**Coilover shock absorber with damping that the car can change**

**Who and why**
- Owners of track-day cars drive to the circuit on public roads. They want rear dampers that are firm on track and soft on the way home, without stopping to adjust them.
- 400 a year. A premium product: performance and easy service come before price.

**Performance**
- Firm, at 0.3 m/s: at least 1.4 kN extending and 0.8 kN compressing. Soft: half of the firm force or less, both ways.
- At least four damping levels, changed within 15 ms by the car's control unit, which supplies a held current from 12 V. No more than 15 W.
- Firm if the power fails.
- At least 70 mm of travel before any end stop is touched.
- 90 N/mm at the damper, within 10%, with the car on its wheels.
- Ride height adjustable by at least 30 mm with hand tools. The setting must hold.

**Loads and mass**
- 3.5 kN at rest, and three times that in the worst hit.
- At most 4.5 kg without oil.

**What it fits**
- M12 bolts through lugs 45 mm apart. The lugs end 18 mm from the bolt's centre and may be 5° out of line.
- Eye centres 350 to 440 mm apart when fully extended.
- Within 100 mm diameter about its axis, apart from loose lines and cables.
- Race springs of 60 mm bore, which workshops stock. They must change without opening the damper.
- A chassis panel up to 2 mm thick, with two M5 clearance holes 45 mm apart, can carry whatever doesn't fit between the eyes. It is up to 500 mm from the upper mount by any route a line can take. Nuts go on from behind.

**Environment**
- Road spray, salt and grit; hot oil after long track sessions.

## Design

**What has to fit inside a 60 mm spring**

The stock springs settle the damper's diameter. Inside 60 mm I need a spigot for the spring, a sliding clearance, a threaded body and the oil. A body with an M52 x 1.5 thread and a 46 mm bore does it. The wall is 2 mm at its plain necks. I design the oil side for 75 bar, which puts 7.5 × 23 / 2 = 86 MPa of hoop stress there, easy for 7075 aluminium.

With a 16 mm rod the piston works on 1,461 mm², so 1.7 kN of rebound damping needs only about 12 bar. The rod must be hollow, because I want an electric valve on its inner end. Its M12 threads have a relief of 10.2 mm round the 5 mm bore, which leaves 62 mm². At 75 bar the piston pulls with 11 kN, or 176 MPa there. A 12 mm rod would displace less oil, but it could carry an M10 thread at most, with about 33 mm² at an equally deep relief and a 1 mm shoulder.

I hang the damper with its body on the chassis and its rod on the arm. That keeps the oil port and its hose off the moving arm. The price is that the valve's cable leaves at the moving end.

**Where the gas goes**

The rod pushes in 2.0 mL of oil for each 10 mm, and gas has to make room for it. A gas chamber in line with the piston would need about 56 mm more body. That makes 448 mm extended, over the limit. At the minimum 70 mm of travel it would come to about 434 mm and fit, but I would give up travel and keep the gas in the hottest place. The panel is on offer, so I put the gas in a 50 mm reservoir there, on about 640 mm of braided hose. The cost is a hose and more seals.

A floating piston separates oil from nitrogen at 12 bar. It moves 11 mm over the full stroke and still has 23 mm behind it. The gas pushes the rod out with 1.2 × 201 = 240 N.

A base valve sits where the oil enters the reservoir. Its shims should hold about 10 bar at 1 m/s, which backs the piston in fast compression so that the rod side doesn't cavitate. A thin check shim lets the oil back.

**A valve that works both ways**

A valve in the hose would be easy to wire, but it sees only the rod's oil. To make 1 kN on 201 mm² it would need 50 bar in compression, and in extension it could only starve the damper. So the valve goes on the rod and opens a bypass round the piston.

Shim stacks on both piston faces set the firm curve. A hollow plunger, held by a spring, covers four 3 mm cross holes. No current means shut, which means firm. The plunger overlaps its seat by 0.8 mm, and four notches in its lip open first. At the full 1.2 mm lift, 0.4 mm of the 12 mm edge plus the notches give about 23 mm².

For levels between, lift must follow current. The spring rises from 6 to 13 N over the lift, and a cone on the magnet's pole keeps the pull nearly even along it. I estimate 6 N at 0.5 A and 14 N at 1 A. Five currents from 0 to 1 A then give five lifts. Making scatter in the spring could shift the preload by 2 N, more than one level, so each valve gets a picked shim under its spring. Nickel, 0.04 mm thick, keeps the plunger's iron off its guide and lowers the magnet's side pull.

The coil stays dry round a stainless core tube, which holds the oil pressure. Its leads run through the rod and out through a two-hole seal in the lower eye's neck.

**Springs that come off over the eye**

The main spring has 11.5 mm wire, 71.5 mm mean diameter and 5.4 active turns: 81,500 × 11.5⁴ / (8 × 71.5³ × 5.4) = 90.3 N/mm. Alone, it would rattle loose when the collar is set low and the wheel hangs, since it is only 2 mm short of free with the collar as drawn. A soft flat-wire helper takes up the slack and lies solid under the car's weight.

With the collar at its highest, full stroke squeezes the main spring by 100 mm to 9 kN. That is 1,080 MPa before correction for curvature, so the wire must be strong spring steel, peened and preset. Plain wire would take a set. Even strong wire bears only 1,120 MPa by the same sum, and curvature lifts the peak to about 1,340, so its fatigue life must be worked out before release.

A fixed lower seat could not pass through a 60 mm spring. I use a loose seat with a 17 mm slot. Back off the collar, push the bump stop up the rod, lift the seat off the eye's flange and slip it out sideways. The springs then pass over the eye, whose flange is 52 mm. Under 9 kN the seat's 5.5 mm web bends at about 120 MPa.

Each eye has a 15 mm spherical bearing with hardened spacers for the M12 bolt. The body's flanks slope away from 18 mm past the bolt, so they clear the lugs when tilted.

**Making 400 a year**

That volume doesn't pay for forging or casting dies. Cap, eye, tube, seal head and reservoir are turned from aluminium and milled where needed; both bores are honed. The rod is 42CrMo4, induction hardened, ground and chromed. Shims and the bracket are laser-cut. Only the boots, the saddles and the foam bump stop get moulds. I buy bearings, seals, coil, hose, clamps and the helper.

Assembly starts with the eyes and their bearings. The lower eye is torqued on the bare rod. Bump stop, dust cap, seal head and top-out buffer slide on from the other end, and the valve housing is torqued on after them. Only then are the coil's leads drawn through, so nothing twists them. Then come plunger, post, shims and piston, and the rod goes into the body. The reservoir is built and connected, oil goes in under vacuum, then nitrogen. The springs can go on last.

**Against the brief**

- Firm and soft forces: to be tested. I estimate 1.0 kN in and 1.7 kN out firm, 0.45 and 0.65 kN soft, at 0.3 m/s.
- Four levels: five planned, to be tested. Friction may shift each lift by 0.15 mm.
- 15 ms: to be tested; I expect 6 to 10 ms.
- Firm without power: met, by the plunger's spring.
- 15 W: met, at 1 A × 12 V = 12 W hot. That coil uses the whole 12 V, so a weak supply costs softness; I have to ask the buyer what voltage the control unit delivers.
- Travel: met, 77 mm to the bump stop and 86 mm with it squeezed.
- Spring rate: met, 90.3 N/mm, or 88 with the lower modulus of oil-tempered wire.
- Ride height: met, 37.5 mm, locked by a nylon-tipped screw.
- Three times the corner load: to be tested. The tube's thread root sees 10,500 / 314 = 33 MPa, but the bump stop's share isn't measured. With the collar at its lowest the spring gives 5.6 kN, so stop and gas must be shown to carry 4.9 kN.
- Mass: estimated at 3.8 kg without oil, to be weighed.
- Bolts and lugs: met, with 8° of tilt each way.
- Extended length: met, 392 mm.
- Diameter: met, 83 mm over the spring and 88 mm over the hose connection.
- Spring change: met, without opening the damper.
- Panel: met. The M5 screws stand out 8 mm as studs, and 640 mm of hose covers the 500 mm route.
- Spray, salt and heat: to be tested. Boots, scraper and sealed leads are there for it. The NBR O-rings suit about 100 °C; if the oil runs hotter, they must become FKM.
- Cost: not costed.

Besides the main spring's fatigue life, three weak spots remain. Fast oil flow draws the plunger back towards firm, so I expect the full soft setting only up to about 0.4 m/s. At 2 m/s the piston shims run close to their elastic limit. At that speed the returning oil also uses up most of the gas pressure. All three stay open until I have worked out the plunger's flow force, the shims' fatigue life and the lowest oil pressure. A stronger magnet, thinner shims or wider hose fittings are the likely changes.

design.py (build123d, millimetres) builds the pieces and their assembly, and ends with product, the parts list, where each made piece names the folder of its shop programs. Its other words: bodies: what moves as one, the first standing still; joins: how the copies of a body hold; joints: a tree, each at 0 in the pose drawn; after: joints that move first; holds_by: the pair that keeps a setting, or hand, or load; stops: copies that meet at the end of a range; springs: their two ends; cables: drawn only; order: each copy with the way it comes from, and how far; show: about six seconds of the product at work; gas: the working gas of a hot-air engine; stands: false if it is held, hung or bolted down; mounted: what a wall, door or bench holds; hosted: borne by the machine named in part_of; bends: pressed aside as the other moves; part_of: the larger machine; in_place: wound, tied or threaded where it sits; carries: the load of its use; yearly: how many are made in a year; spec: the ratings, loads, sizes and flows of such a product; aside: pushed off its place meanwhile. Part 1 of 2:

FILE: design.py
"""Semi-active coilover: a monotube damper with a proportional solenoid bypass on the rod, two springs and a remote gas reservoir."""
from math import atan2, cos, degrees, radians, sin, sqrt, tan

from build123d import *


# Damper. Names in _X are places along the axis, from the centre of the body's eye.
EYES, BORE, ROD_D = 392, 46, 16
EDGE, RELIEF, PRESS = 0.5, 2, 0.08  # edge break; width of a thread relief; interference of the turned press fits
BODY_D, BODY_PITCH, NECK_D = 52, 1.5, 50  # M52 x 1.5 body thread
TUBE_L, THREAD_END, NECK_END, NECK_BEVEL = 202, 152, 164, 1.5
TUBE_X, TUBE_NOSE = 34, 8  # its sealing end in the cap
CAP_D, CAP_L, NOSE_R, CAP_BLEND, RAMP_X, RAMP_ANGLE = 57, 52, 23, 32, 18, 45
POCKET_D, POCKET_X, PORT_X, PORT_FACE, SPOT_D, PORT_D, PORT_DEPTH = 28, 20, 26, 27, 16, 10, 13  # M10 x 1 hose ports
LOCK_D, LOCK_L, NOTCHES, NOTCH_W, NOTCH_DEPTH = 59, 5, 6, 8, 2.5
COLLAR_X, COLLAR_D, COLLAR_L, COLLAR_HOLES, PIN_Z, PIN_D, PIN_DEPTH, SET_D = 117, 67, 11, 15, 4.8, 6.2, 4, 5  # holes for the 6 mm pin of a DIN 1810 B spanner

# Springs: 60 mm race spring seats. Main spring 90 N/mm, flat-wire helper 17 N/mm.
# At full stroke with the collar at its highest, the main spring carries 9 kN at 1080 MPa, of the 1120 that its wire bears.
SPRING_ID, WIRE, COILS, SPRING_L, SPRING_FREE = 60, 11.5, 5.4, 192, 194
HELPER_D, HELPER_T, HELPER_L, HELPER_FREE, HELPER_COILS = 78, 3.2, 24, 35, 1.25
COUPLER_T = 4
SPIGOT_D, SPIGOT_L, SPIGOT_ROOT, COLLAR_SPIGOT, HELPER_SPIGOT, COUPLER_BORE = 58.8, 7, 0.8, 3, 6.5, 52.6
SEAT_D, SEAT_RIM, SEAT_L, SEAT_WEB, THRUST_T = 71, 4, 7.5, 5.5, 1
SEAT_SLOT = 17  # the seat slips off the rod sideways, and the springs then pass over the eye
BUMP_D, BUMP_NOSE, BUMP_L, BUMP_GIVE = 40, 22, 22, 9  # microcellular polyurethane; a hard hit squashes it 15, and the piston has room for 17

# Eyes: GE15 spherical bearings (ISO 12240-1) and spacers for M12 bolts.
BALL_R, EYE_R, EYE_W, EYE_NECK, FLANGE_D, FLANGE_T, BLEND, BOSS_D = 24, 20, 30, 37, 52, 4, 5, 26
BEARING_D, BEARING_W, BEARING_BORE, BALL_D, BALL_W, SHOULDER_D = 26, 9, 15, 22, 12, 23.5
BEARING_SEAT = 25.97  # P7, which stays tight in the warm aluminium
CLIP_D, CLIP_T, CLIP_W, CLIP_B = 27, 1.2, 1.3, 1.75  # SB 26 snap ring, which has no lugs to touch the ball, and its groove
BOOT_D, BOOT_SEAT, BOOT_T, BOOT_L, RING_BORE = 30, 4.5, 1.2, 9, 27
SPACER_D, BOLT_D, MOUNT_W = 18, 12.1, 45
EXIT_X, EXIT_D, EXIT_FACE, EXIT_L, CABLE_D, LEAD_WIRE = 370, 8, 15, 8, 4, 1.3  # M8 x 1 cable gland, sunk under the rod eye
INSERT_D, INSERT_Z, INSERT_L, INSERT_HOLE, LEAD_PITCH = 6, 1, 6, 1.1, 2  # the gland's two-hole seal, which closes 15% on each lead

# Seal head
HEAD_THREAD, HEAD_L, HEAD_THREAD_L, HEAD_RIM, HEAD_BOSS_D, HEAD_BOSS_L = 48, 21, 12, 2, 30, 6
BUSH_D, BUSH_L, SEAL_D, SEAL_L, SCRAPER_D, SCRAPER_L = 26, 16, 24, 5.5, 22, 4
BUSH_BORE, CHROME = 16.05, 0.02  # the bore closes by 0.03 when the bush is pressed in, and then runs 0.03 clear of the rod's chrome
KEY_D, KEY_R, KEY_DEPTH = 4, 20, 3  # holes for a face spanner
DUST_L, DUST_BORE = 10, 17.5
BUFFER_D, BUFFER_T = 34, 4

# Rod, valve and piston
ROD_PLAY, ROD_BORE, ROD_THREAD, ROD_PITCH, ROD_IN, ROD_OUT, ROD_RELIEF, RELIEF_R = 0.05, 5, 12, 1.25, 14, 16, 2.5, 0.8
VALVE_D, VALVE_L, VALVE_THREAD, VALVE_THREAD_L, SOCKET_L, VALVE_FLATS, VALVE_FLATS_L = 36, 56, 32, 8, 6, 32, 12
CORE_BORE, CORE_OD, CORE_FLANGE_D, CORE_FLANGE_T, END_PLAY = 12.1, 13.8, 30, 6, 0.2  # the core tube keeps the oil off the coil
COIL_D, COIL_BORE, COIL_L, POLE_T, POLE_L, LEAD_R, LEAD_D, LEAD_ROOM = 28, 14, 16, 2.5, 11, 9.5, 3, 3  # 600 turns, 8 ohms
PLUNGER_D, TIP_D, TIP_L, NEST_D, NEST_POLE, NEST_PLUNGER, LIP_BORE, LIP_L = 12, 9.2, 2.5, 5.5, 4, 6, 10.3, 5.5
PLATING = 0.04  # non-magnetic nickel all over the plunger, which is turned smaller by it
# The pole's cone keeps the pull even over the lift, 6 N at 0.5 A and 14 N at 1 A; the spring rises from 6 to 13 N, so the lift follows the current.
CONE_BORE, CONE_DEPTH, CONE_TIP, CONE_L = 9.5, 2.3, 10, 2.2
LIFT, LAP, SEAT_Z, GAP_T, METER_W, METER_DEPTH = 1.2, 0.8, 3.4, 0.8, 4, 0.5  # shut, the plunger stands LAP deep in its seat; its notches open first
RETURN_WIRE, RETURN_D, RETURN_COILS, RETURN_FREE = 0.7, 5.2, 4.5, 10.2  # the plunger's spring
SETTING_T = 0.5  # the shim under that spring is picked for each valve, from 0.1 to 0.9 in steps of 0.05, so that 0.75 A lifts the plunger 0.7
POST_T, STEM_D, STEM_L, STEM_THREAD, BYPASS_D, GALLERY_D, CROSS_D, CROSS_HOLES = 9, 12, 32, 12.5, 6, 15, 3, 4
PISTON_L, PORT_R, PISTON_PORT, PORT_PAIRS, FEED_W, FEED_DEPTH, BAND_W, BAND_T = 14, 14.5, 8, 4, 8, 2.5, 7, 1.5
SHIM_T, SHIM_L, SHIM_M, SHIM_S, BACKING_D, BACKING_T = 0.3, 40, 26, 20, 16, 1
# Large, medium and small shims, tapered to spread the bend. At 0.3 m/s they damp about 1000 N in and 1700 N out; with the bypass open, 450 and 650.
COMPRESSION_STACK, REBOUND_STACK = (1, 2, 3), (3, 3, 2)

# Reservoir, along its own axis from the face of its black cap
RES_D, RES_BORE, RES_L, LID_T, RES_SEAM = 50, 44, 100, 2, 14
RES_THREAD, RES_SPIGOT, RES_THREAD_L, RES_FLOOR, FILL_D = 46, 18, 9.5, 8, 8
HOOK_D, HOOK_DEPTH, HOOK_Z = 5.2, 3, 6  # hole in the head's rim for the 5 mm pin of a DIN 1810 B 45-50 spanner, 40 N m
LID_THREAD, LID_BORE, LID_THREAD_L, LID_SPIGOT, LID_ROOM, LID_CUP = 40, 38, 8, 16.5, 19, 18
# Base valve in the head's floor. At 1 m/s its shims hold 10 bar against the oil that the rod drives in; the check shim lets it back at 0.4 bar.
BASE_T, BASE_RECESS, BASE_SCREW, BASE_SHIM_T, BASE_SHIMS, BASE_SHIM_D, CHECK_SHIM_D = 6, 36, 5, 0.15, 2, 22, 33
BASE_PORTS, BASE_PORT, BASE_R, REFILL_PORT, REFILL_R, BASE_FEED_W, BASE_FEED_R, WEEP_D = 4, 3, 8.5, 4.5, 13.5, 5, 16, 1.5
LID_BOSS, PORT_BOSS_R, BLEED_BOSS_R, BLEED_R, BLEED_D = 4, 8, 7, 13.5, 5
BLEED_L, BLEED_DEPTH, BLEED_CORE, BLEED_HOLE, BLEED_SEAT_D, BLEED_SEAT_L = 10, 11.3, 12.6, 2, 8, 3.8  # the screw's head squeezes an O-ring 20% in its seat
FLOAT_Z, FLOAT_L, FLOAT_CUP_D, FLOAT_CUP_L, FLOAT_BAND_Z, FLOAT_BAND = 40, 18, 34, 12, 10, 5  # behind it 12 bar of nitrogen, 35 when hot and fully in
# Saddles of 80 Shore A. Their backs are thickened, so that the screw heads clear the tube by 5.5, and by 3.5 with 500 N in the bands
SADDLE_Z, SADDLE_R, SADDLE_W, SADDLE_BACK, SADDLE_H = (29, 79), 29, 12, 35, 46
STRAP_W, STRAP_T = 9, 0.7
BRACKET_T, STRIP_W, STRIP_Z, TAB_W, TAB_H, MOUNT_Z, MOUNT_HOLE = 2, 22, 5, 17, 58, (13, 58), 5.5  # the first screw is set 10 from its saddle, for a spanner
MOUNT_L = 12  # the screws stand as studs through a chassis panel of up to 2 mm, and take their nuts behind it
STAND_OFF = 1  # washers behind the bracket keep the clamp bands off the chassis
HOSE_D, HOSE_BORE, FERRULE_D, FERRULE_L, HOSE_IN = 10, 6.4, 11, 17, 14
FITTING_L, FITTING_HEX = 26, 13
FITTING_THREAD, FITTING_BORE = 11, 5.5
BANJO_T, BANJO_L, BANJO_BOLT, SEALING_T = 8, 42, 20, 1  # 10 mm banjo under the body cap

# O-ring cord: depth and width of its groove, for 20% squeeze
GLAND = {1.5: (1.2, 2.1), 2: (1.6, 2.7), 2.5: (2, 3.3)}
# O-rings: the diameter that each seals on, its cord, and where its groove starts on its piece
RINGS = {"Body cap": (NECK_D, 2, TUBE_X + 1.8), "Seal head": (BORE, 2.5, 2), "Valve housing": (ROD_D, 2, VALVE_L - 4.2),
         "Pole": (CORE_BORE, 1.5, 7), "Core tube": (CORE_FLANGE_D, 1.5, 3.1), "Reservoir head": (RES_BORE, 2.5, 25),
         "Reservoir cap": (LID_BORE, 2, 13.5), "Floating piston": (RES_BORE, 2.5, 3)}

AXIS_Z = SPRING_ID / 2 + WIRE
HELPER_X = COLLAR_X + COLLAR_L
COUPLER_X = HELPER_X + HELPER_L
SPRING_X = COUPLER_X + COUPLER_T
SEAT_X = SPRING_X + SPRING_L + THRUST_T
FLANGE_X = SEAT_X + SEAT_L - FLANGE_T
BOSS_X = FLANGE_X - SEAT_WEB
HEAD_X = TUBE_X + TUBE_L - HEAD_L
DUST_X = TUBE_X + TUBE_L + HEAD_RIM
CORE_L = CORE_FLANGE_T + COIL_L
CHAMBER_L = VALVE_THREAD_L + CORE_L + END_PLAY + POLE_T
POST_L = POST_T + VALVE_THREAD_L - END_PLAY
VALVE_X = HEAD_X - BUFFER_T - VALVE_L
CORE_X = VALVE_X + VALVE_THREAD_L
COIL_X = CORE_X + CORE_FLANGE_T
ROD_X = VALVE_X + VALVE_L - SOCKET_L
ROD_L = BOSS_X - ROD_X
POST_X = VALVE_X - POST_T
POLE_X = COIL_X + COIL_L + END_PLAY - POLE_L
PLUNGER_X = POST_X + SEAT_Z + PLATING
GAP_X = POLE_X + CONE_DEPTH - GAP_T
PLUNGER_L = GAP_X - LIFT - PLATING - PLUNGER_X
CROSS_Z = SEAT_Z + LAP + CROSS_D / 2 + 0.25
RETURN_L = NEST_PLUNGER - SETTING_T + LIFT + GAP_T + NEST_POLE - CONE_DEPTH
RETURN_X = POLE_X + NEST_POLE - RETURN_L
EYE_TAP, EYE_DRILL = ROD_OUT + 2.5, EXIT_X - BOSS_X + EXIT_D / 2
PISTON_X = POST_X - BACKING_T - sum(COMPRESSION_STACK) * SHIM_T - PISTON_L
NUT_X = PISTON_X - sum(REBOUND_STACK) * SHIM_T - BACKING_T
TRAVEL = BOSS_X - BUMP_L - DUST_X - DUST_L  # until the bump stop touches
HELPER_TRAVEL = HELPER_L - (HELPER_COILS + 2) * HELPER_T  # until it is solid, and backs the coupler's flange
FLOAT_TRAVEL = TRAVEL * (ROD_D / RES_BORE) ** 2
RES_HEAD_L = RES_SEAM - LID_T + RES_SPIGOT
REFILL_ANGLES = [k * 120 / BASE_PORTS for k in range(3 * BASE_PORTS) if k % 3]


def thread(male, d, pitch, start, end):
    start, end = [p if isinstance(p, tuple) else (0, 0, p) for p in (start, end)]
    return {"male": male, "d": d, "pitch": pitch, "from": start, "to": end}


THREADS = {
    "Body cap": [thread(False, BODY_D, BODY_PITCH, CAP_L, TUBE_X + TUBE_NOSE), thread(False, PORT_D, 1, (PORT_FACE, 0, PORT_X), (POCKET_D / 2, 0, PORT_X))],
    "Body tube": [thread(True, BODY_D, BODY_PITCH, TUBE_NOSE, THREAD_END), thread(False, HEAD_THREAD, 1, TUBE_L, TUBE_L - HEAD_THREAD_L)],
    "Lock ring": [thread(False, BODY_D, BODY_PITCH, LOCK_L, 0)],
    "Preload collar": [thread(False, BODY_D, BODY_PITCH, COLLAR_L + COLLAR_SPIGOT, 0)],
    "Seal head": [thread(True, HEAD_THREAD, 1, HEAD_L - HEAD_THREAD_L, HEAD_L - RELIEF)],
    "Rod": [thread(True, ROD_THREAD, ROD_PITCH, -ROD_IN, -ROD_RELIEF), thread(True, ROD_THREAD, ROD_PITCH, ROD_L + ROD_OUT, ROD_L + ROD_RELIEF)],
    "Rod eye": [thread(False, ROD_THREAD, ROD_PITCH, BOSS_X - EYES, BOSS_X - EYES + EYE_TAP),
                thread(False, EXIT_D, 1, (EXIT_FACE, 0, EXIT_X - EYES), (EXIT_FACE - EXIT_L - 2, 0, EXIT_X - EYES))],
    "Valve housing": [thread(False, VALVE_THREAD, 1, 0, VALVE_THREAD_L), thread(False, ROD_THREAD, ROD_PITCH, VALVE_L - SOCKET_L, CHAMBER_L + LEAD_ROOM)],
    "Piston post": [thread(True, VALVE_THREAD, 1, POST_L, POST_T + RELIEF), thread(True, STEM_D, 1, -STEM_L, STEM_THREAD - STEM_L)],
    "Reservoir tube": [thread(False, RES_THREAD, 1, 0, RES_THREAD_L), thread(False, FILL_D, 1, RES_L - RES_SEAM, RES_L - RES_SEAM - RES_FLOOR)],
    "Reservoir head": [thread(False, LID_THREAD, 1, 0, LID_THREAD_L), thread(True, RES_THREAD, 1, RES_SEAM - LID_T + RES_THREAD_L, RES_SEAM - LID_T + RELIEF)],
    "Reservoir cap": [thread(True, LID_THREAD, 1, LID_T + LID_THREAD_L, LID_T + RELIEF), thread(False, PORT_D, 1, -LID_BOSS, PORT_DEPTH - LID_BOSS)],
}


def disc(d, z0, z1, mode=Mode.ADD):
    with Locations((0, 0, (z0 + z1) / 2)):
        Cylinder(d / 2, abs(z1 - z0), mode=mode)


def bore(d, z0, z1):
    disc(d, z0, z1, Mode.SUBTRACT)


def ring(d, inside, z0, z1):
    with BuildPart(mode=Mode.PRIVATE) as part:
        disc(d, z0, z1)
        bore(inside, z0, z1)
    return part.part


def groove(root, z0, width):
    add(ring(100, root, z0, z0 + width), mode=Mode.SUBTRACT)


def gland(name, inner=False):
    d, cord, z = RINGS[name]
    depth, width = GLAND[cord]
    bore(d + 2 * depth, z, z + width) if inner else groove(d - 2 * depth, z, width)


def lead_in(d, z, way):
    """A 30 degree cone that eases an O-ring or a lead into the bore that starts at z."""
    with Locations(Plane((0, 0, z), z_dir=(0, 0, way))):
        Cone(d / 2 + EDGE, d / 2, EDGE / tan(radians(30)), align=(Align.CENTER, Align.CENTER, Align.MIN), mode=Mode.SUBTRACT)


def drilled(d, depth, at, way=(0, 0, -1), point=118):
    """A blind hole that ends in the drill's point."""
    with BuildPart(mode=Mode.PRIVATE) as hole:
        disc(d, 0, depth)
        with Locations((0, 0, depth)):
            Cone(d / 2, 0, d / 2 / tan(radians(point / 2)), align=(Align.CENTER, Align.CENTER, Align.MIN))
    add(Plane(at, z_dir=way) * hole.part, mode=Mode.SUBTRACT)


def rims(part, *places):
    """The circular edges about the axis at each (diameter, height)."""
    return [e for e in part.edges().filter_by(GeomType.CIRCLE) for d, z in places if abs(2 * e.radius - d) < 0.005 and (e.arc_center - Vector(0, 0, z)).length < 0.005]


def radial(angle, r=1, z=0):
    return Vector(r * cos(radians(angle)), r * sin(radians(angle)), z)


def spanner_flats(z0, z1):
    with Locations([(side * VALVE_FLATS, 0, (z0 + z1) / 2) for side in (1, -1)]):
        Box(VALVE_FLATS, VALVE_D, z1 - z0, mode=Mode.SUBTRACT)


def bearing_seat():
    """Through both eyes along y: seat with a shoulder and a ring groove, and a recess for a boot at each face."""
    with BuildPart(mode=Mode.PRIVATE) as seat:
        disc(SHOULDER_D, -EYE_W / 2, 0)
        disc(BEARING_SEAT, -BEARING_W / 2, EYE_W / 2)
        disc(CLIP_D, BEARING_W / 2, BEARING_W / 2 + CLIP_W)
        for side in (1, -1):
            disc(BOOT_D, side * (EYE_W / 2 - BOOT_SEAT), side * EYE_W)
    add(Rot(-90, 0, 0) * seat.part, mode=Mode.SUBTRACT)


def side_cut(start, angle):
    """What is milled off one side of an eye, as (z, y): the flat, a blend, and a slope that starts at z = start."""
    way = 1 if angle < 90 else -1
    with BuildSketch(Plane.ZY, mode=Mode.PRIVATE) as cut:
        top = start + 25 / tan(radians(angle))
        Polygon((-way * 30, EYE_W / 2), (start, EYE_W / 2), (top, EYE_W / 2 + 25), (-way * 30, EYE_W / 2 + 25), align=None)
        fillet(cut.vertices().sort_by_distance((start, EYE_W / 2))[0], BLEND)
    return cut.sketch


def flats(start, angle):
    cut = extrude(side_cut(start, angle), CAP_D, both=True, mode=Mode.PRIVATE)
    add([cut, Rot(0, 0, 180) * cut], mode=Mode.SUBTRACT)


def cap_blank():
    rise = CAP_D / 2 - NOSE_R
    flank = (CAP_BLEND**2 + (CAP_D / 2) ** 2 - NOSE_R**2) / (2 * rise)  # tangent to the nose and the skirt
    with BuildPart() as cap:
        with BuildSketch(Plane.XZ):
            with BuildLine():
                nose = CenterArc((0, 0), NOSE_R, -90, 90 - degrees(atan2(CAP_BLEND, flank - CAP_D / 2)))
                RadiusArc(nose @ 1, (CAP_D / 2, CAP_BLEND), -flank)
                Polyline((CAP_D / 2, CAP_BLEND), (CAP_D / 2, CAP_L), (0, CAP_L), (0, -NOSE_R))
            make_face()
        revolve(axis=Axis.Z)
        bore(POCKET_D, POCKET_X, CAP_L)
        bore(NECK_D + 0.1, TUBE_X, CAP_L)
        gland("Body cap", inner=True)
        bore(BODY_D, TUBE_X + TUBE_NOSE, CAP_L)
        bore(BODY_D + 0.4, TUBE_X + TUBE_NOSE - 2.5, TUBE_X + TUBE_NOSE)
        chamfer(rims(cap, (CAP_D, CAP_L)), EDGE)
    return cap.part


def make_body_cap():
    with BuildPart() as cap:
        add(cap_blank())
        flats(RAMP_X, RAMP_ANGLE)
        bearing_seat()
        with Locations(Plane((PORT_FACE, 0, PORT_X), z_dir=(1, 0, 0))):  # banjo face and port
            bore(SPOT_D, 0, 5)
            bore(PORT_D, 0, -PORT_FACE)
    return cap.part


def make_body_tube(stock=0):
    """stock: left in the bore for honing."""
    inside = BORE - 2 * stock
    with BuildPart() as tube:
        disc(NECK_D, 0, TUBE_L)
        disc(BODY_D, TUBE_NOSE, THREAD_END)
        disc(BODY_D, NECK_END, TUBE_L)
        bore(inside, 0, TUBE_L)
        bore(HEAD_THREAD, TUBE_L - HEAD_THREAD_L, TUBE_L)
        bore(HEAD_THREAD + 0.4, TUBE_L - HEAD_THREAD_L - RELIEF, TUBE_L - HEAD_THREAD_L)
        chamfer(rims(tube, (NECK_D, 0), (BODY_D, TUBE_NOSE)), 0.9)
        chamfer(rims(tube, (BODY_D, TUBE_L), (inside, 0)), 0.4)
        with BuildSketch(Plane.XZ):  # the bevel from the neck up to the plain end
            Polygon((NECK_D / 2, NECK_END), (BODY_D / 2, NECK_END), (BODY_D / 2, NECK_END + NECK_BEVEL), align=None)
        revolve(axis=Axis.Z, mode=Mode.SUBTRACT)
        lead_in(inside, TUBE_L - HEAD_THREAD_L - RELIEF, -1)
    return tube.part


def make_lock_ring():
    with BuildPart() as lock:
        add(ring(LOCK_D, BODY_D, 0, LOCK_L))
        chamfer(rims(lock, (LOCK_D, 0), (LOCK_D, LOCK_L)), EDGE)
        with BuildSketch():
            with PolarLocations(LOCK_D / 2, NOTCHES, 360 / NOTCHES / 2):
                Rectangle(2 * NOTCH_DEPTH, NOTCH_W)
        extrude(amount=LOCK_L, mode=Mode.SUBTRACT)
    return lock.part


def make_preload_collar():
    with BuildPart() as collar:
        disc(COLLAR_D, 0, COLLAR_L)
        disc(SPIGOT_D, COLLAR_L, COLLAR_L + COLLAR_SPIGOT)
        bore(BODY_D, 0, COLLAR_L + COLLAR_SPIGOT)
        chamfer(rims(collar, (COLLAR_D, 0), (COLLAR_D, COLLAR_L), (SPIGOT_D, COLLAR_L + COLLAR_SPIGOT)), EDGE)
        drilled(SET_D, 10, radial(0, COLLAR_D / 2, PIN_Z), -radial(0))
        for k in range(1, COLLAR_HOLES):
            angle = k * 360 / COLLAR_HOLES
            drilled(PIN_D, PIN_DEPTH, radial(angle, COLLAR_D / 2, PIN_Z), -radial(angle))
    return collar.part


def make_spring_coupler():
    with BuildPart() as coupler:
        disc(HELPER_D, 0, COUPLER_T)
        disc(SPIGOT_D, -HELPER_SPIGOT, COUPLER_T + SPIGOT_L)
        bore(COUPLER_BORE, -HELPER_SPIGOT, COUPLER_T + SPIGOT_L)
        chamfer(rims(coupler, (HELPER_D, 0), (HELPER_D, COUPLER_T), *[(d, z) for d in (SPIGOT_D, COUPLER_BORE) for z in (-HELPER_SPIGOT, COUPLER_T + SPIGOT_L)]), EDGE)
        fillet(rims(coupler, (SPIGOT_D, 0), (SPIGOT_D, COUPLER_T)), SPIGOT_ROOT)
    return coupler.part


def make_main_spring():
    return ring(SPRING_ID + 2 * WIRE, SPRING_ID, 0, SPRING_L)

def make_helper_spring():
    """Flat wire, with a closed and ground turn at each end."""
    mean, closed = (HELPER_D + SPRING_ID) / 4, HELPER_T + 0.1
    angle = z = 0
    with BuildPart() as helper:
        for turns, rise in ((1, closed), (HELPER_COILS, HELPER_L - 2 * closed), (1, closed)):
            start = Rot(0, 0, angle) * Pos(0, 0, z)
            with BuildSketch(start * Plane.XZ.location):
                with Locations((mean, 0)):
                    RectangleRounded((HELPER_D - SPRING_ID) / 2, HELPER_T, 1.2)
            sweep(path=start * Edge.make_helix(rise / turns, rise, mean), is_frenet=True)
            angle, z = angle + 360 * turns, z + rise
        split(bisect_by=Plane.XY)
        split(bisect_by=Plane.XY.offset(HELPER_L), keep=Keep.BOTTOM)
    return helper.part


def make_thrust_washer():
    return ring(SEAT_D, SPRING_ID, 0, THRUST_T)


def make_spring_seat():
    floor = SEAT_L - FLANGE_T - SEAT_WEB
    with BuildPart() as seat:
        disc(SEAT_D, 0, SEAT_L)
        chamfer(rims(seat, (SEAT_D, SEAT_L)), SEAT_L - SEAT_RIM, (SEAT_D - FLANGE_D) / 2 - 1, reference=seat.faces().filter_by(GeomType.CYLINDER)[0])
        disc(SPIGOT_D, -SPIGOT_L, 0)
        bore(FLANGE_D + 0.3, SEAT_L - FLANGE_T, SEAT_L)
        bore(BOSS_D + 0.3, -SPIGOT_L, SEAT_L)
        bore(SPIGOT_D - 6, -SPIGOT_L, floor)  # room for the bump stop to swell
        chamfer(rims(seat, (SEAT_D, 0), (SPIGOT_D, -SPIGOT_L), (BOSS_D + 0.3, SEAT_L - FLANGE_T)), EDGE)
        Box(SEAT_D, SEAT_SLOT, SEAT_D, align=(Align.MIN, Align.CENTER, Align.CENTER), mode=Mode.SUBTRACT)
    return seat.part


def make_bump_stop():
    with BuildPart() as stop:
        with BuildSketch(Plane.XZ) as section:
            Polygon((ROD_D / 2 - 0.1, 0), (BUMP_D / 2, 0), (BUMP_D / 2 - 2, BUMP_L - 4), (BUMP_NOSE / 2, BUMP_L), (ROD_D / 2 - 0.5, BUMP_L), align=None)
            fillet(section.vertices().sort_by(Axis.Y)[2], 3)
        revolve(axis=Axis.Z)
    return stop.part


def eye_blank():
    flange, boss = FLANGE_X - EYES, BOSS_X - EYES
    with BuildPart() as eye:
        Sphere(BALL_R)
        disc(EYE_NECK, flange, 0)
        disc(FLANGE_D, flange, flange + FLANGE_T)
        disc(BOSS_D, boss, flange)
        fillet(rims(eye, (EYE_NECK, flange + FLANGE_T)), BLEND)
        fillet(rims(eye, (EYE_NECK, -sqrt(BALL_R**2 - EYE_NECK**2 / 4))), 2)
        chamfer(rims(eye, (FLANGE_D, flange), (FLANGE_D, flange + FLANGE_T), (BOSS_D, boss)), EDGE)
        bore(ROD_THREAD, boss, boss + EYE_TAP)
        drilled(ROD_THREAD - ROD_PITCH, EYE_DRILL, (0, 0, boss), (0, 0, 1), 140)
    return eye.part


def make_rod_eye():
    with BuildPart() as eye:
        add(eye_blank())
        with BuildSketch(Plane.XZ):  # the rim round the bearing
            with Locations((0, BALL_R / 4)):
                Rectangle(3 * BALL_R, 2 * BALL_R)
            Circle(EYE_R, mode=Mode.SUBTRACT)
            Rectangle(2 * EYE_R, BALL_R, align=(Align.CENTER, Align.MAX), mode=Mode.SUBTRACT)
        extrude(amount=EYE_W, both=True, mode=Mode.SUBTRACT)
        flats(FLANGE_X + FLANGE_T - EYES, 90)
        bearing_seat()
        with Locations(Plane((EXIT_FACE, 0, EXIT_X - EYES), z_dir=(1, 0, 0))):
            bore(SPOT_D, 0, 8)
            bore(EXIT_D, 0, -EXIT_FACE)
    return eye.part


def make_eye_spacer(stock=0):
    """Hardened, to bear the bolt's clamp on the ball's narrow face. stock: left on the spigot for grinding."""
    face, spigot = (MOUNT_W - BALL_W) / 2, BEARING_BORE + 0.02 + 2 * stock
    with BuildPart() as spacer:
        disc(SPACER_D, 0, face)
        disc(spigot, 0.3 - BALL_W / 2, 0)
        bore(BOLT_D, -BALL_W, face)
        chamfer(rims(spacer, (SPACER_D, face), (BOLT_D, face)), 0.4)
        chamfer(rims(spacer, (spigot, 0.3 - BALL_W / 2)), 0.4 + stock)
    return spacer.part


def make_eye_boot():
    """Its rim is squeezed 20% under the ring, and its lip is stretched over the spacer."""
    lip, foot = SPACER_D / 2 - 0.7, RING_BORE / 2 - 0.3
    with BuildPart() as boot:
        with BuildSketch(Plane.XZ):
            Polygon((foot - BOOT_T, 0), (BOOT_D / 2, 0), (BOOT_D / 2, BOOT_T / 0.8), (foot, BOOT_T / 0.8), (SPACER_D / 2 + BOOT_T, BOOT_L), (lip, BOOT_L), (lip, BOOT_L - 1), align=None)
        revolve(axis=Axis.Z)
    return boot.part


def make_boot_ring():
    """Knurled outside."""
    length = BOOT_SEAT - BOOT_T
    with BuildPart() as keeper:
        add(ring(BOOT_D + PRESS, RING_BORE, -length, 0))
        chamfer(rims(keeper, (BOOT_D + PRESS, -length), (RING_BORE, 0)), 0.3)
    return keeper.part


def make_seal_head():
    """The guide bush lies flush, so that the whole face backs the top-out buffer; the dust cap's boss is knurled."""
    rim, top = HEAD_L + HEAD_RIM, HEAD_L + HEAD_RIM + HEAD_BOSS_L
    with BuildPart() as head:
        disc(BORE - 0.1, 0, HEAD_L)
        disc(HEAD_THREAD, HEAD_L - HEAD_THREAD_L, HEAD_L)
        disc(NECK_D + 1, HEAD_L, rim)
        disc(HEAD_BOSS_D + PRESS, rim, top)
        groove(HEAD_THREAD - 1.6, HEAD_L - RELIEF, RELIEF)
        gland("Seal head")
        bore(ROD_D + 0.4, 0, top)
        bore(SEAL_D, 0, BUSH_L + SEAL_L)
        bore(BUSH_D, 0, BUSH_L)
        bore(SCRAPER_D, top - SCRAPER_L, top)
        chamfer(rims(head, (BORE - 0.1, 0), (HEAD_THREAD, HEAD_L - HEAD_THREAD_L), (HEAD_BOSS_D + PRESS, top)), 0.8)
        chamfer(rims(head, (BUSH_D, 0), (SEAL_D, BUSH_L), (SCRAPER_D, top)), 0.3)
        for side in (1, -1):
            drilled(KEY_D, KEY_DEPTH, (side * KEY_R, 0, rim))
    return head.part


def make_guide_bush():
    with BuildPart() as bush:
        add(ring(BUSH_D + PRESS, BUSH_BORE, 0, BUSH_L))
        chamfer(rims(bush, *[(d, z) for d in (BUSH_D + PRESS, BUSH_BORE) for z in (0, BUSH_L)]), EDGE)
    return bush.part


def make_dust_cap():
    with BuildPart() as cap:
        add(ring(BODY_D, DUST_BORE, 0, DUST_L))
        bore(HEAD_BOSS_D, 0, HEAD_BOSS_L + 0.2)
        chamfer(rims(cap, (BODY_D, DUST_L)), 1)
        chamfer(rims(cap, (BODY_D, 0), (HEAD_BOSS_D, 0), (DUST_BORE, DUST_L)), EDGE)
    return cap.part


def make_top_out_buffer():
    return ring(BUFFER_D, ROD_D - 0.6, 0, BUFFER_T)


def make_rod(stock=0):
    """stock: left on the running diameter for grinding."""
    d = ROD_D - ROD_PLAY + 2 * stock
    with BuildPart() as rod:
        disc(d, 0, ROD_L)
        disc(ROD_THREAD, -ROD_IN, ROD_L + ROD_OUT)
        with BuildSketch(Plane.XZ):
            with Locations([(ROD_THREAD / 2 - 0.9, z) for z in (-ROD_RELIEF, ROD_L)]):
                RectangleRounded(ROD_D, ROD_RELIEF, RELIEF_R, align=(Align.MIN, Align.MIN))
        revolve(axis=Axis.Z, mode=Mode.SUBTRACT)
        bore(ROD_BORE, -ROD_IN, ROD_L + ROD_OUT)
        chamfer(rims(rod, (ROD_THREAD, -ROD_IN), (ROD_THREAD, ROD_L + ROD_OUT)), 0.9)
        chamfer(rims(rod, (d, 0), (d, ROD_L)), EDGE + stock)
        lead_in(ROD_BORE, -ROD_IN, 1)
        lead_in(ROD_BORE, ROD_L + ROD_OUT, -1)
    return rod.part


def make_valve_housing():
    with BuildPart() as housing:
        add(ring(VALVE_D, ROD_THREAD, 0, VALVE_L))
        bore(ROD_D + 0.1, VALVE_L - SOCKET_L, VALVE_L)
        gland("Valve housing", inner=True)
        bore(2 * LEAD_R + LEAD_D + 1, 0, CHAMBER_L + LEAD_ROOM)  # room for the coil's leads
        bore(COIL_D, 0, CHAMBER_L)
        bore(CORE_FLANGE_D, 0, VALVE_THREAD_L + CORE_FLANGE_T)
        bore(VALVE_THREAD, 0, VALVE_THREAD_L)
        bore(VALVE_THREAD + 0.4, VALVE_THREAD_L, VALVE_THREAD_L + RELIEF)
        chamfer(rims(housing, (VALVE_D, VALVE_L), (VALVE_D, 0), (ROD_D + 0.1, VALVE_L)), 0.4)
        lead_in(CORE_FLANGE_D, VALVE_THREAD_L + RELIEF, 1)
        spanner_flats(VALVE_L - VALVE_FLATS_L, VALVE_L)
    return housing.part


def make_core_tube():
    """Not magnetic. Its flange is sealed in the housing and bears on a shoulder there; the pole is sealed in its far end."""
    with BuildPart() as tube:
        disc(CORE_FLANGE_D - 0.05, 0, CORE_FLANGE_T)
        disc(CORE_OD, 0, CORE_L)
        bore(CORE_BORE, 0, CORE_L)
        gland("Core tube")
        chamfer(rims(tube, (CORE_FLANGE_D - 0.05, 0), (CORE_FLANGE_D - 0.05, CORE_FLANGE_T), (CORE_BORE, 0)), 0.2)
        lead_in(CORE_BORE, CORE_L, -1)
    return tube.part


def make_pole():
    """The plunger's tip dips into its cone."""
    core = CORE_BORE - 0.04
    with BuildPart() as pole:
        Cone(CONE_TIP / 2, core / 2, CONE_L, align=(Align.CENTER, Align.CENTER, Align.MIN))
        disc(core, CONE_L, POLE_L)
        disc(COIL_D - 0.1, POLE_L, POLE_L + POLE_T)
        gland("Pole")
        bore(CONE_BORE, 0, CONE_DEPTH)
        bore(NEST_D, 0, NEST_POLE)
        chamfer(rims(pole, (COIL_D - 0.1, POLE_L + POLE_T)), EDGE)
        with Locations((LEAD_R, 0, POLE_L), (-LEAD_R, 0, POLE_L)):
            Hole(LEAD_D / 2)
    return pole.part


def plunger_blank():
    d, tip = PLUNGER_D - 0.06 - 2 * PLATING, TIP_D - 2 * PLATING
    with BuildPart() as plunger:
        disc(d, 0, PLUNGER_L - TIP_L)
        disc(tip, 0, PLUNGER_L)
        bore(CROSS_D, 0, PLUNGER_L)
        bore(LIP_BORE, 0, LIP_L)
        bore(NEST_D, PLUNGER_L - NEST_PLUNGER, PLUNGER_L)
        chamfer(rims(plunger, (d, 0), (d, PLUNGER_L - TIP_L), (tip, PLUNGER_L)), 0.2)
    return plunger.part


def make_plunger():
    """A hollow spool that seals on its round only. Four notches meter the oil, and let the cap side's pressure all round the lip when it is shut."""
    with BuildPart() as plunger:
        add(plunger_blank())
        with PolarLocations(0, 2, angular_range=180):
            Box(2 * PLUNGER_D, METER_W, 2 * METER_DEPTH, mode=Mode.SUBTRACT)
    return plunger.part


def make_gap_washer():
    """Not magnetic, so that the plunger drops off the pole when the current stops."""
    return ring(CONE_BORE - 0.5, NEST_D + 0.3, 0, GAP_T)


def make_plunger_spring():
    return ring(RETURN_D, RETURN_D - 2 * RETURN_WIRE, 0, RETURN_L)


def make_setting_shim():
    """Sets the spring's preload. It lies in the plunger's nest and leaves its passage open."""
    return ring(RETURN_D, CROSS_D, 0, SETTING_T)


def make_piston_post():
    with BuildPart() as post:
        disc(STEM_D - 0.03, -STEM_L, 0)
        disc(STEM_D, -STEM_L, STEM_THREAD - STEM_L)
        disc(VALVE_D, 0, POST_T)
        disc(VALVE_THREAD, POST_T, POST_L)
        groove(VALVE_THREAD - 1.6, POST_T, RELIEF)
        bore(BYPASS_D, -STEM_L, POST_L)
        bore(PLUNGER_D, SEAT_Z, POST_L)
        bore(GALLERY_D, SEAT_Z + LAP, SEAT_Z + LAP + CROSS_D + 0.5)
        chamfer(rims(post, (STEM_D, -STEM_L), (VALVE_THREAD, POST_L)), 0.8)
        chamfer(rims(post, (VALVE_D, 0), (VALVE_D, POST_T), (PLUNGER_D, POST_L)), 0.4)
        spanner_flats(0, POST_T)
        for k in range(CROSS_HOLES):
            angle = 45 + k * 360 / CROSS_HOLES
            drilled(CROSS_D, (VALVE_D - PLUNGER_D) / 2 - 0.5, radial(angle, VALVE_D / 2, CROSS_Z), -radial(angle))
    return post.part


def piston_blank():
    with BuildPart() as piston:
        add(ring(BORE - 0.5, STEM_D, 0, PISTON_L))
        groove(BORE - 2 * BAND_T, (PISTON_L - BAND_W) / 2, BAND_W)
        chamfer(rims(piston, *[(d, z) for d in (BORE - 0.5, STEM_D) for z in (0, PISTON_L)]), 0.3)
    return piston.part


def make_piston():
    """Each port is shut by the shims on one face and fed under their rim by a slot in the other."""
    with BuildPart() as piston:
        add(piston_blank())
        with PolarLocations(PORT_R, 2 * PORT_PAIRS):
            Hole(PISTON_PORT / 2)
        for z, start in ((0, 0), (PISTON_L - FEED_DEPTH, 180 / PORT_PAIRS)):
            with BuildSketch(Plane.XY.offset(z)):
                with PolarLocations(PORT_R + BORE / 4, PORT_PAIRS, start):
                    SlotCenterToCenter(BORE / 2, FEED_W)
            extrude(amount=FEED_DEPTH, mode=Mode.SUBTRACT)
    return piston.part


def make_large_shim():
    return ring(SHIM_L, STEM_D + 0.2, 0, SHIM_T)


def make_medium_shim():
    return ring(SHIM_M, STEM_D + 0.2, 0, SHIM_T)


def make_small_shim():
    return ring(SHIM_S, STEM_D + 0.2, 0, SHIM_T)


def make_backing_washer():
    return ring(BACKING_D, STEM_D + 0.2, 0, BACKING_T)


def make_reservoir_tube(stock=0):
    """stock: left in the bore for honing, which runs out in a relief at the floor."""
    length = RES_L - RES_SEAM
    with BuildPart() as tube:
        add(ring(RES_D, FILL_D, 0, length))
        bore(RES_BORE - 2 * stock, 0, length - RES_FLOOR)
        bore(RES_BORE + 0.6, length - RES_FLOOR - RELIEF, length - RES_FLOOR)
        bore(RES_THREAD, 0, RES_THREAD_L)
        bore(RES_THREAD + 0.4, RES_THREAD_L, RES_THREAD_L + RELIEF)
        fillet(rims(tube, (RES_D, length)), 2)
        chamfer(rims(tube, (RES_D, 0)), 0.4)
        lead_in(RES_BORE - 2 * stock, RES_THREAD_L + RELIEF, 1)
    return tube.part


def head_blank():
    seam = RES_SEAM - LID_T
    with BuildPart() as head:
        disc(RES_D, 0, seam)
        disc(RES_THREAD, seam, seam + RES_THREAD_L)
        disc(RES_BORE - 0.1, seam, RES_HEAD_L)
        groove(RES_THREAD - 1.6, seam, RELIEF)
        gland("Reservoir head")
        bore(BASE_SCREW + 0.3, 0, RES_HEAD_L)
        bore(BASE_RECESS, LID_ROOM + BASE_T, RES_HEAD_L)
        bore(LID_BORE, 0, LID_ROOM)
        bore(LID_THREAD, 0, LID_THREAD_L)
        bore(LID_THREAD + 0.4, LID_THREAD_L, LID_THREAD_L + RELIEF)
        chamfer(rims(head, (RES_D, seam), (RES_BORE - 0.1, RES_HEAD_L)), 0.4)
        lead_in(LID_BORE, LID_THREAD_L + RELIEF, 1)
        chamfer(rims(head, (RES_THREAD, seam + RES_THREAD_L)), 0.8)
    return head.part


def make_reservoir_head():
    """The base shims shut the inner ports, which slots feed under the check shim; that shuts the outer ones. A hook spanner turns the head by the blind hole in its rim."""
    with BuildPart() as head:
        add(head_blank())
        with PolarLocations(BASE_R, BASE_PORTS):
            Hole(BASE_PORT / 2)
        with Locations([radial(angle, REFILL_R) for angle in REFILL_ANGLES]):
            Hole(REFILL_PORT / 2)
        with Locations((REFILL_R, 0)):  # always open
            Hole(WEEP_D / 2)
        with BuildSketch(Plane.XY.offset(LID_ROOM)):
            with PolarLocations((BASE_R + BASE_FEED_R) / 2, BASE_PORTS):
                SlotCenterToCenter(BASE_FEED_R - BASE_R, BASE_FEED_W)
        extrude(amount=FEED_DEPTH, mode=Mode.SUBTRACT)
        with Locations(Plane((0, RES_D / 2, HOOK_Z), z_dir=(0, 1, 0))):
            Hole(HOOK_D / 2, HOOK_DEPTH)
    return head.part


def make_base_shim():
    return ring(BASE_SHIM_D, BASE_SCREW + 0.2, 0, BASE_SHIM_T)


def make_check_shim():
    return ring(CHECK_SHIM_D, BASE_SCREW + 0.2, 0, BASE_SHIM_T)


def lid_blank():
    end = LID_T + LID_SPIGOT
    with BuildPart() as lid:
        disc(RES_D, 0, LID_T)
        disc(LID_THREAD, LID_T, LID_T + LID_THREAD_L)
        disc(LID_BORE - 0.1, LID_T, end)
        groove(LID_THREAD - 1.6, LID_T, RELIEF)
        gland("Reservoir cap")
        bore(PORT_D - 1, 0, end)
        bore(LID_CUP, PORT_DEPTH - LID_BOSS, end)  # room for the base valve's nut
        chamfer(rims(lid, (RES_D, 0), (LID_THREAD, LID_T + LID_THREAD_L), (LID_BORE - 0.1, end)), 0.8)
    return lid.part


def lid_boss():
    with BuildSketch() as boss:
        Circle(PORT_BOSS_R)
        with Locations((BLEED_R, 0)):
            Circle(BLEED_BOSS_R)
        fillet([v for v in boss.vertices() if abs(v.Y) > 1], 3.5)
    return boss.sketch


def make_reservoir_cap():
    with BuildPart() as lid:
        add(lid_blank())
        extrude(lid_boss(), -LID_BOSS)
        bore(PORT_D, -LID_BOSS, PORT_DEPTH - LID_BOSS)
        with Locations(Plane((BLEED_R, 0, -LID_BOSS), z_dir=(0, 0, -1))):
            CounterSinkHole(BLEED_D / 2, 1.12 * BLEED_D, BLEED_DEPTH, 90)
            Hole(BLEED_SEAT_D / 2, BLEED_SEAT_L)
            Hole(BLEED_HOLE / 2)
        drilled(BLEED_D - 0.8, BLEED_CORE, (BLEED_R, 0, -LID_BOSS), (0, 0, 1), 140)
    return lid.part


def make_floating_piston():
    with BuildPart() as piston:
        disc(RES_BORE - 0.3, 0, FLOAT_L)
        gland("Floating piston")
        groove(RES_BORE - 2 * BAND_T, FLOAT_BAND_Z, FLOAT_BAND)
        bore(FLOAT_CUP_D, FLOAT_L - FLOAT_CUP_L, FLOAT_L)
        chamfer(rims(piston, (RES_BORE - 0.3, 0), (RES_BORE - 0.3, FLOAT_L), (FLOAT_CUP_D, FLOAT_L)), 0.8)
    return piston.part


def saddle_outline(grow=0, back=0):
    """A circle, and its tangents to a flat back."""
    r, corner = SADDLE_R + grow, Vector(SADDLE_BACK, SADDLE_H / 2 + grow)
    touch = radial(degrees(atan2(corner.Y, corner.X) + atan2(sqrt(corner.length**2 - r * r), r)), r)
    with BuildSketch(mode=Mode.PRIVATE) as outline:
        with BuildLine():
            ThreePointArc(touch, (-r, 0), (touch.X, -touch.Y))
            corners = [corner, corner + Vector(back, 0)] if back else [corner]
            Polyline(touch, *corners, *[(p.X, -p.Y) for p in corners[::-1]], (touch.X, -touch.Y))
        make_face()
    return outline.sketch


def make_saddle():
    with BuildPart() as saddle:
        extrude(saddle_outline(), SADDLE_W)
        bore(RES_D - 0.4, 0, SADDLE_W)
    return saddle.part

def bracket_outline():
    with BuildSketch() as plate:
        with Locations(((STRIP_Z + SADDLE_Z[1]) / 2, 0)):
            RectangleRounded(SADDLE_Z[1] - STRIP_Z, STRIP_W, 7)
        with Locations([(z, 0) for z in SADDLE_Z]):
            Rectangle(TAB_W, TAB_H)
        fillet([v for v in plate.vertices() if abs(v.Y) > STRIP_W / 2 - 0.1 and any(abs(abs(v.X - z) - TAB_W / 2) < 0.1 for z in SADDLE_Z)], 1.5)
        with Locations([(z, side * (SADDLE_H / 2 + 0.6)) for z in SADDLE_Z for side in (1, -1)]):
            SlotCenterToCenter(STRAP_W, BRACKET_T, mode=Mode.SUBTRACT)
        with Locations([(z, 0) for z in MOUNT_Z]):
            Circle(MOUNT_HOLE / 2, mode=Mode.SUBTRACT)
    return plate.sketch


def make_bracket():
    with BuildPart() as bracket:
        extrude(bracket_outline(), BRACKET_T)
    return bracket.part


# Bought parts


def make_o_ring(name, inner=False):
    d, cord, z = RINGS[name]
    root = d if inner else round(2 * (d - 2 * GLAND[cord][0])) / 2
    return Pos(0, 0, z + GLAND[cord][1] / 2) * Torus((root + cord) / 2, cord / 2)


def make_bearing_ring():
    with BuildPart() as outer:
        disc(BEARING_D, -BEARING_W / 2, BEARING_W / 2)
        chamfer(outer.edges().filter_by(GeomType.CIRCLE), EDGE)
        Sphere(BALL_D / 2 + 0.04, mode=Mode.SUBTRACT)
    return outer.part


def make_bearing_ball():
    with BuildPart() as ball:
        Sphere(BALL_D / 2)
        disc(BALL_D + 2, -BALL_W / 2, BALL_W / 2, Mode.INTERSECT)
        bore(BEARING_BORE, -BALL_W, BALL_W)
        chamfer(rims(ball, (BEARING_BORE, BALL_W / 2), (BEARING_BORE, -BALL_W / 2)), 0.4)
    return ball.part


def make_circlip():
    with BuildPart() as clip:
        add(ring(CLIP_D - 0.05, CLIP_D - 2 * CLIP_B, 0, CLIP_T))
        Box(CLIP_D, 6, 4, align=(Align.MIN, Align.CENTER, Align.CENTER), mode=Mode.SUBTRACT)
    return clip.part


def make_lip_seal(d, length):
    """Its lips, at z = 0, are drawn a little into the rod and the seat."""
    inner, outer = ROD_D / 2, d / 2
    with BuildPart() as seal:
        with BuildSketch(Plane.XZ):
            Polygon((inner - 0.4, 0), (inner + 0.8, 0), ((inner + outer) / 2, length / 2), (outer - 0.8, 0), (outer + 0.4, 0), (outer, length), (inner, length), align=None)
        revolve(axis=Axis.Z)
    return seal.part


def make_coil():
    """With the insulated roots of its two leads, which stand through the pole."""
    with BuildPart() as coil:
        add(ring(COIL_D - 0.1, COIL_BORE, 0, COIL_L))
        chamfer(rims(coil, (COIL_BORE, 0)), EDGE)
        with Locations((LEAD_R, 0, 0), (-LEAD_R, 0, 0)):
            disc(LEAD_WIRE, COIL_L, COIL_L + POLE_T + LEAD_ROOM / 2)
    return coil.part


def make_screw(d, length, head=None, high=0):
    with BuildPart() as screw:
        disc(d, -length, 0)
        if head == "countersunk":
            with Locations((0, 0, -0.31 * d)):
                Cone(d / 2, 1.12 * d, 0.62 * d)
        elif head == "button":
            with BuildSketch(Plane.XZ):
                with BuildLine():
                    Polyline((0.38 * d, high), (0, high), (0, 0), (0.95 * d, 0), (0.95 * d, 0.4))
                    RadiusArc((0.95 * d, 0.4), (0.38 * d, high), -d)
                make_face()
            revolve(axis=Axis.Z)
        with BuildSketch(Plane.XY.offset(high)):
            RegularPolygon(0.3 * d if head else d / 4, 6, major_radius=False)
        extrude(amount=-2, mode=Mode.SUBTRACT)
    return screw.part


def make_hexagon_part(across, high, d=0, length=0):
    """A hexagon on z = 0 with a shank below."""
    with BuildPart() as part:
        with BuildSketch():
            RegularPolygon(across / 2, 6, major_radius=False)
        extrude(amount=high)
        if length:
            disc(d, -length, 0)
    return part.part


def make_nut(d, across, high):
    with BuildPart() as nut:
        add(make_hexagon_part(across, high))
        bore(d, 0, high)
    return nut.part


def ferrule(end):
    """Crimped on the hose with eight flats."""
    with BuildPart(mode=Mode.PRIVATE) as sleeve:
        with BuildSketch(Plane.XY.offset(end)):
            RegularPolygon(FERRULE_D / 2, 8, major_radius=False)
        extrude(amount=-FERRULE_L)
    return sleeve.part


def make_hose_fitting():
    with BuildPart() as fitting:
        add(make_hexagon_part(FITTING_HEX, 6, PORT_D, FITTING_THREAD))
        disc(FERRULE_D - 1.5, 0, FITTING_L)
        add(ferrule(FITTING_L))
        bore(HOSE_D, FITTING_L - HOSE_IN, FITTING_L)
        bore(FITTING_BORE, -FITTING_THREAD, FITTING_L)
    return fitting.part


def make_banjo():
    with BuildPart() as banjo:
        Sphere(8.5)
        disc(20, -BANJO_T / 2, BANJO_T / 2, Mode.INTERSECT)
        add(Plane.YZ * ferrule(BANJO_L))
        with Locations(Plane.YZ):
            disc(7.5, 0, BANJO_L)
            bore(HOSE_D, BANJO_L - HOSE_IN, BANJO_L)
            bore(FITTING_BORE, 0, BANJO_L)
        bore(PORT_D + 0.1, -BANJO_T, BANJO_T)
        bore(PORT_D + 4, -2.8, 2.8)
    return banjo.part


def make_banjo_bolt():
    with BuildPart() as bolt:
        add(make_hexagon_part(14, 4, PORT_D, BANJO_BOLT))
        bore(FITTING_BORE, -BANJO_BOLT, -2)
        with Locations(Plane.YZ.shift_origin((0, 0, -SEALING_T - BANJO_T / 2))):
            bore(4.5, -PORT_D, PORT_D)
    return bolt.part


def make_fill_valve():
    with BuildPart() as valve:
        add(make_hexagon_part(12, 4, FILL_D, RES_FLOOR + SEALING_T))
        disc(9, 4, 14)
    return valve.part


def make_guide_band(d, width):
    with BuildPart() as band:
        add(ring(d - 0.06, d - 2 * BAND_T, 0.1, width - 0.1))
        Box(d, 0.3, 3 * width, align=(Align.MIN, Align.CENTER, Align.CENTER), mode=Mode.SUBTRACT)
    return band.part


def make_clamp_band():
    """Drawn a little into the saddle, through the bracket's slots and round its back."""
    with BuildPart() as band:
        extrude(saddle_outline(STRAP_T - 0.15, BRACKET_T + STRAP_T), STRAP_W / 2, both=True)
        extrude(saddle_outline(-0.15, BRACKET_T), STRAP_W, both=True, mode=Mode.SUBTRACT)
    return band.part


def make_clamp_worm():
    worm = Plane((-SADDLE_R - 5.5, 0, 0), x_dir=(0, 0, 1), z_dir=(0, -1, 0))
    with BuildPart() as clamp:
        with Locations((-SADDLE_R - 2, 0, 0)):
            Box(6, 14, STRAP_W + 1)
        with Locations(worm):
            disc(STRAP_W + 1.5, -8, 7)
            disc(5, 7, 9)
            disc(STRAP_W, 8, 9)
        add(worm.offset(9) * make_hexagon_part(7, 4))
        with Locations(worm.offset(13)):
            Box(10, 1.2, 3, mode=Mode.SUBTRACT)
        with BuildSketch(Plane.XZ.rotated((0, 0, 190))):  # the band's tail, with its pressed thread
            with Locations((SADDLE_R + STRAP_T, 0)):
                Rectangle(2 * STRAP_T, STRAP_W - 1)
        revolve(axis=Axis.Z, revolution_arc=30)
        with PolarLocations(SADDLE_R + 2 * STRAP_T, 4, 201, 20):
            Box(1, 1.2, 5.5)
        bore(2 * (SADDLE_R + STRAP_T - 0.15), -STRAP_W, STRAP_W)
    return clamp.part


def make_cable_gland():
    with BuildPart() as fitting:
        add(make_hexagon_part(11, 7, EXIT_D, EXIT_L))
        disc(EXIT_D, 7, 9)
        bore(CABLE_D - 0.2, -EXIT_L, 9)
        bore(INSERT_D, INSERT_Z, INSERT_Z + INSERT_L)
    return fitting.part


def make_gland_seal():
    """Squeezed in the gland, it seals and grips each bare lead. It is drawn a little into its seat."""
    with BuildPart() as seal:
        disc(INSERT_D + 0.8, 0, INSERT_L)
        with GridLocations(0, LEAD_PITCH, 1, 2):
            Hole(INSERT_HOLE / 2)
    return seal.part


def make_plug():
    with BuildPart() as plug:
        for x, length, wide, high in ((0, 21, 8, 7), (21, 13, 7, 6.4)):
            with BuildSketch(Plane.YZ.offset(x)):
                RectangleRounded(wide, high, 1.5)
            extrude(amount=length)
        with Locations((11, 0, 3.5)):  # latch
            Box(9, 5, 1.2, align=(Align.MAX, Align.CENTER, Align.CENTER), mode=Mode.SUBTRACT)
            Box(17, 3, 1.2)
        with Locations(Plane.YZ):
            disc(6.2, 34, 38)
            Box(6, 4.5, 12, mode=Mode.SUBTRACT)
        with BuildSketch(Plane.YZ.offset(38)):  # shrunk sleeve
            Circle(2.7)
        with BuildSketch(Plane(PLUG_TAIL, x_dir=(0, 1, 0), z_dir=(1, 0, 0))):
            Circle(2.4)
        loft()
    return plug.part


# Where things lie
def on_axis(x, turn=0):
    return Location((x, 0, AXIS_Z), (0, 90, turn))


def shim_places(size):
    """Of the large (0), medium (1) or small (2) shims: those for compression, then those for rebound."""
    compression, rebound = [range(sum(stack[:size]), sum(stack[:size + 1])) for stack in (COMPRESSION_STACK, REBOUND_STACK)]
    return [on_axis(PISTON_X + PISTON_L + k * SHIM_T) for k in compression] + [on_axis(PISTON_X - (k + 1) * SHIM_T) for k in rebound]


def in_eye(x, y, side=1):
    return Location((x, 0, AXIS_Z), (EYE_TURN if x else 0, 0, 0)) * Location((0, side * y, 0), (-90 * side, 0, 0))


def outward(turn):
    """Where the x axis of a piece on the damper's axis points."""
    return Vector(0, sin(radians(turn)), -cos(radians(turn)))


RES_WAY, RES_ROLL, LID_TURN, COLLAR_TURN, BANJO_TURN, SEAT_TURN, EYE_TURN = radial(151), 22, -142, -167, -31, 41, 11
RES = Plane((280.5, 120.5, SADDLE_R + STRAP_T), x_dir=radial(61, cos(radians(RES_ROLL)), sin(radians(RES_ROLL))), z_dir=RES_WAY)
PORT_Z = AXIS_Z - PORT_FACE
BANJO_AT = Vector(PORT_X, 0, PORT_Z - SEALING_T - BANJO_T / 2)
HOSE_ENDS = BANJO_AT + radial(BANJO_TURN, BANJO_L), RES.origin - RES_WAY * (LID_BOSS + SEALING_T + FITTING_L)
HOSE_WAY = [(126, -64, 8), (193, -102, 7), (262, -124, 7), (334, -120, 8), (388, -86, 9.5), (412, -26, 9.5), (398, 31, 12), (355, 78, 23)]
CABLE_WAY = [(392, 12, 3), (416, 7, 2), (435, -9, 2), (442, -33, 2), (434, -55, 2), (417, -72, 2), (395, -85, 2)]
PLUG_AT, PLUG_TAIL = Vector(279.5, -104, 3.5), (77, 8, -1)
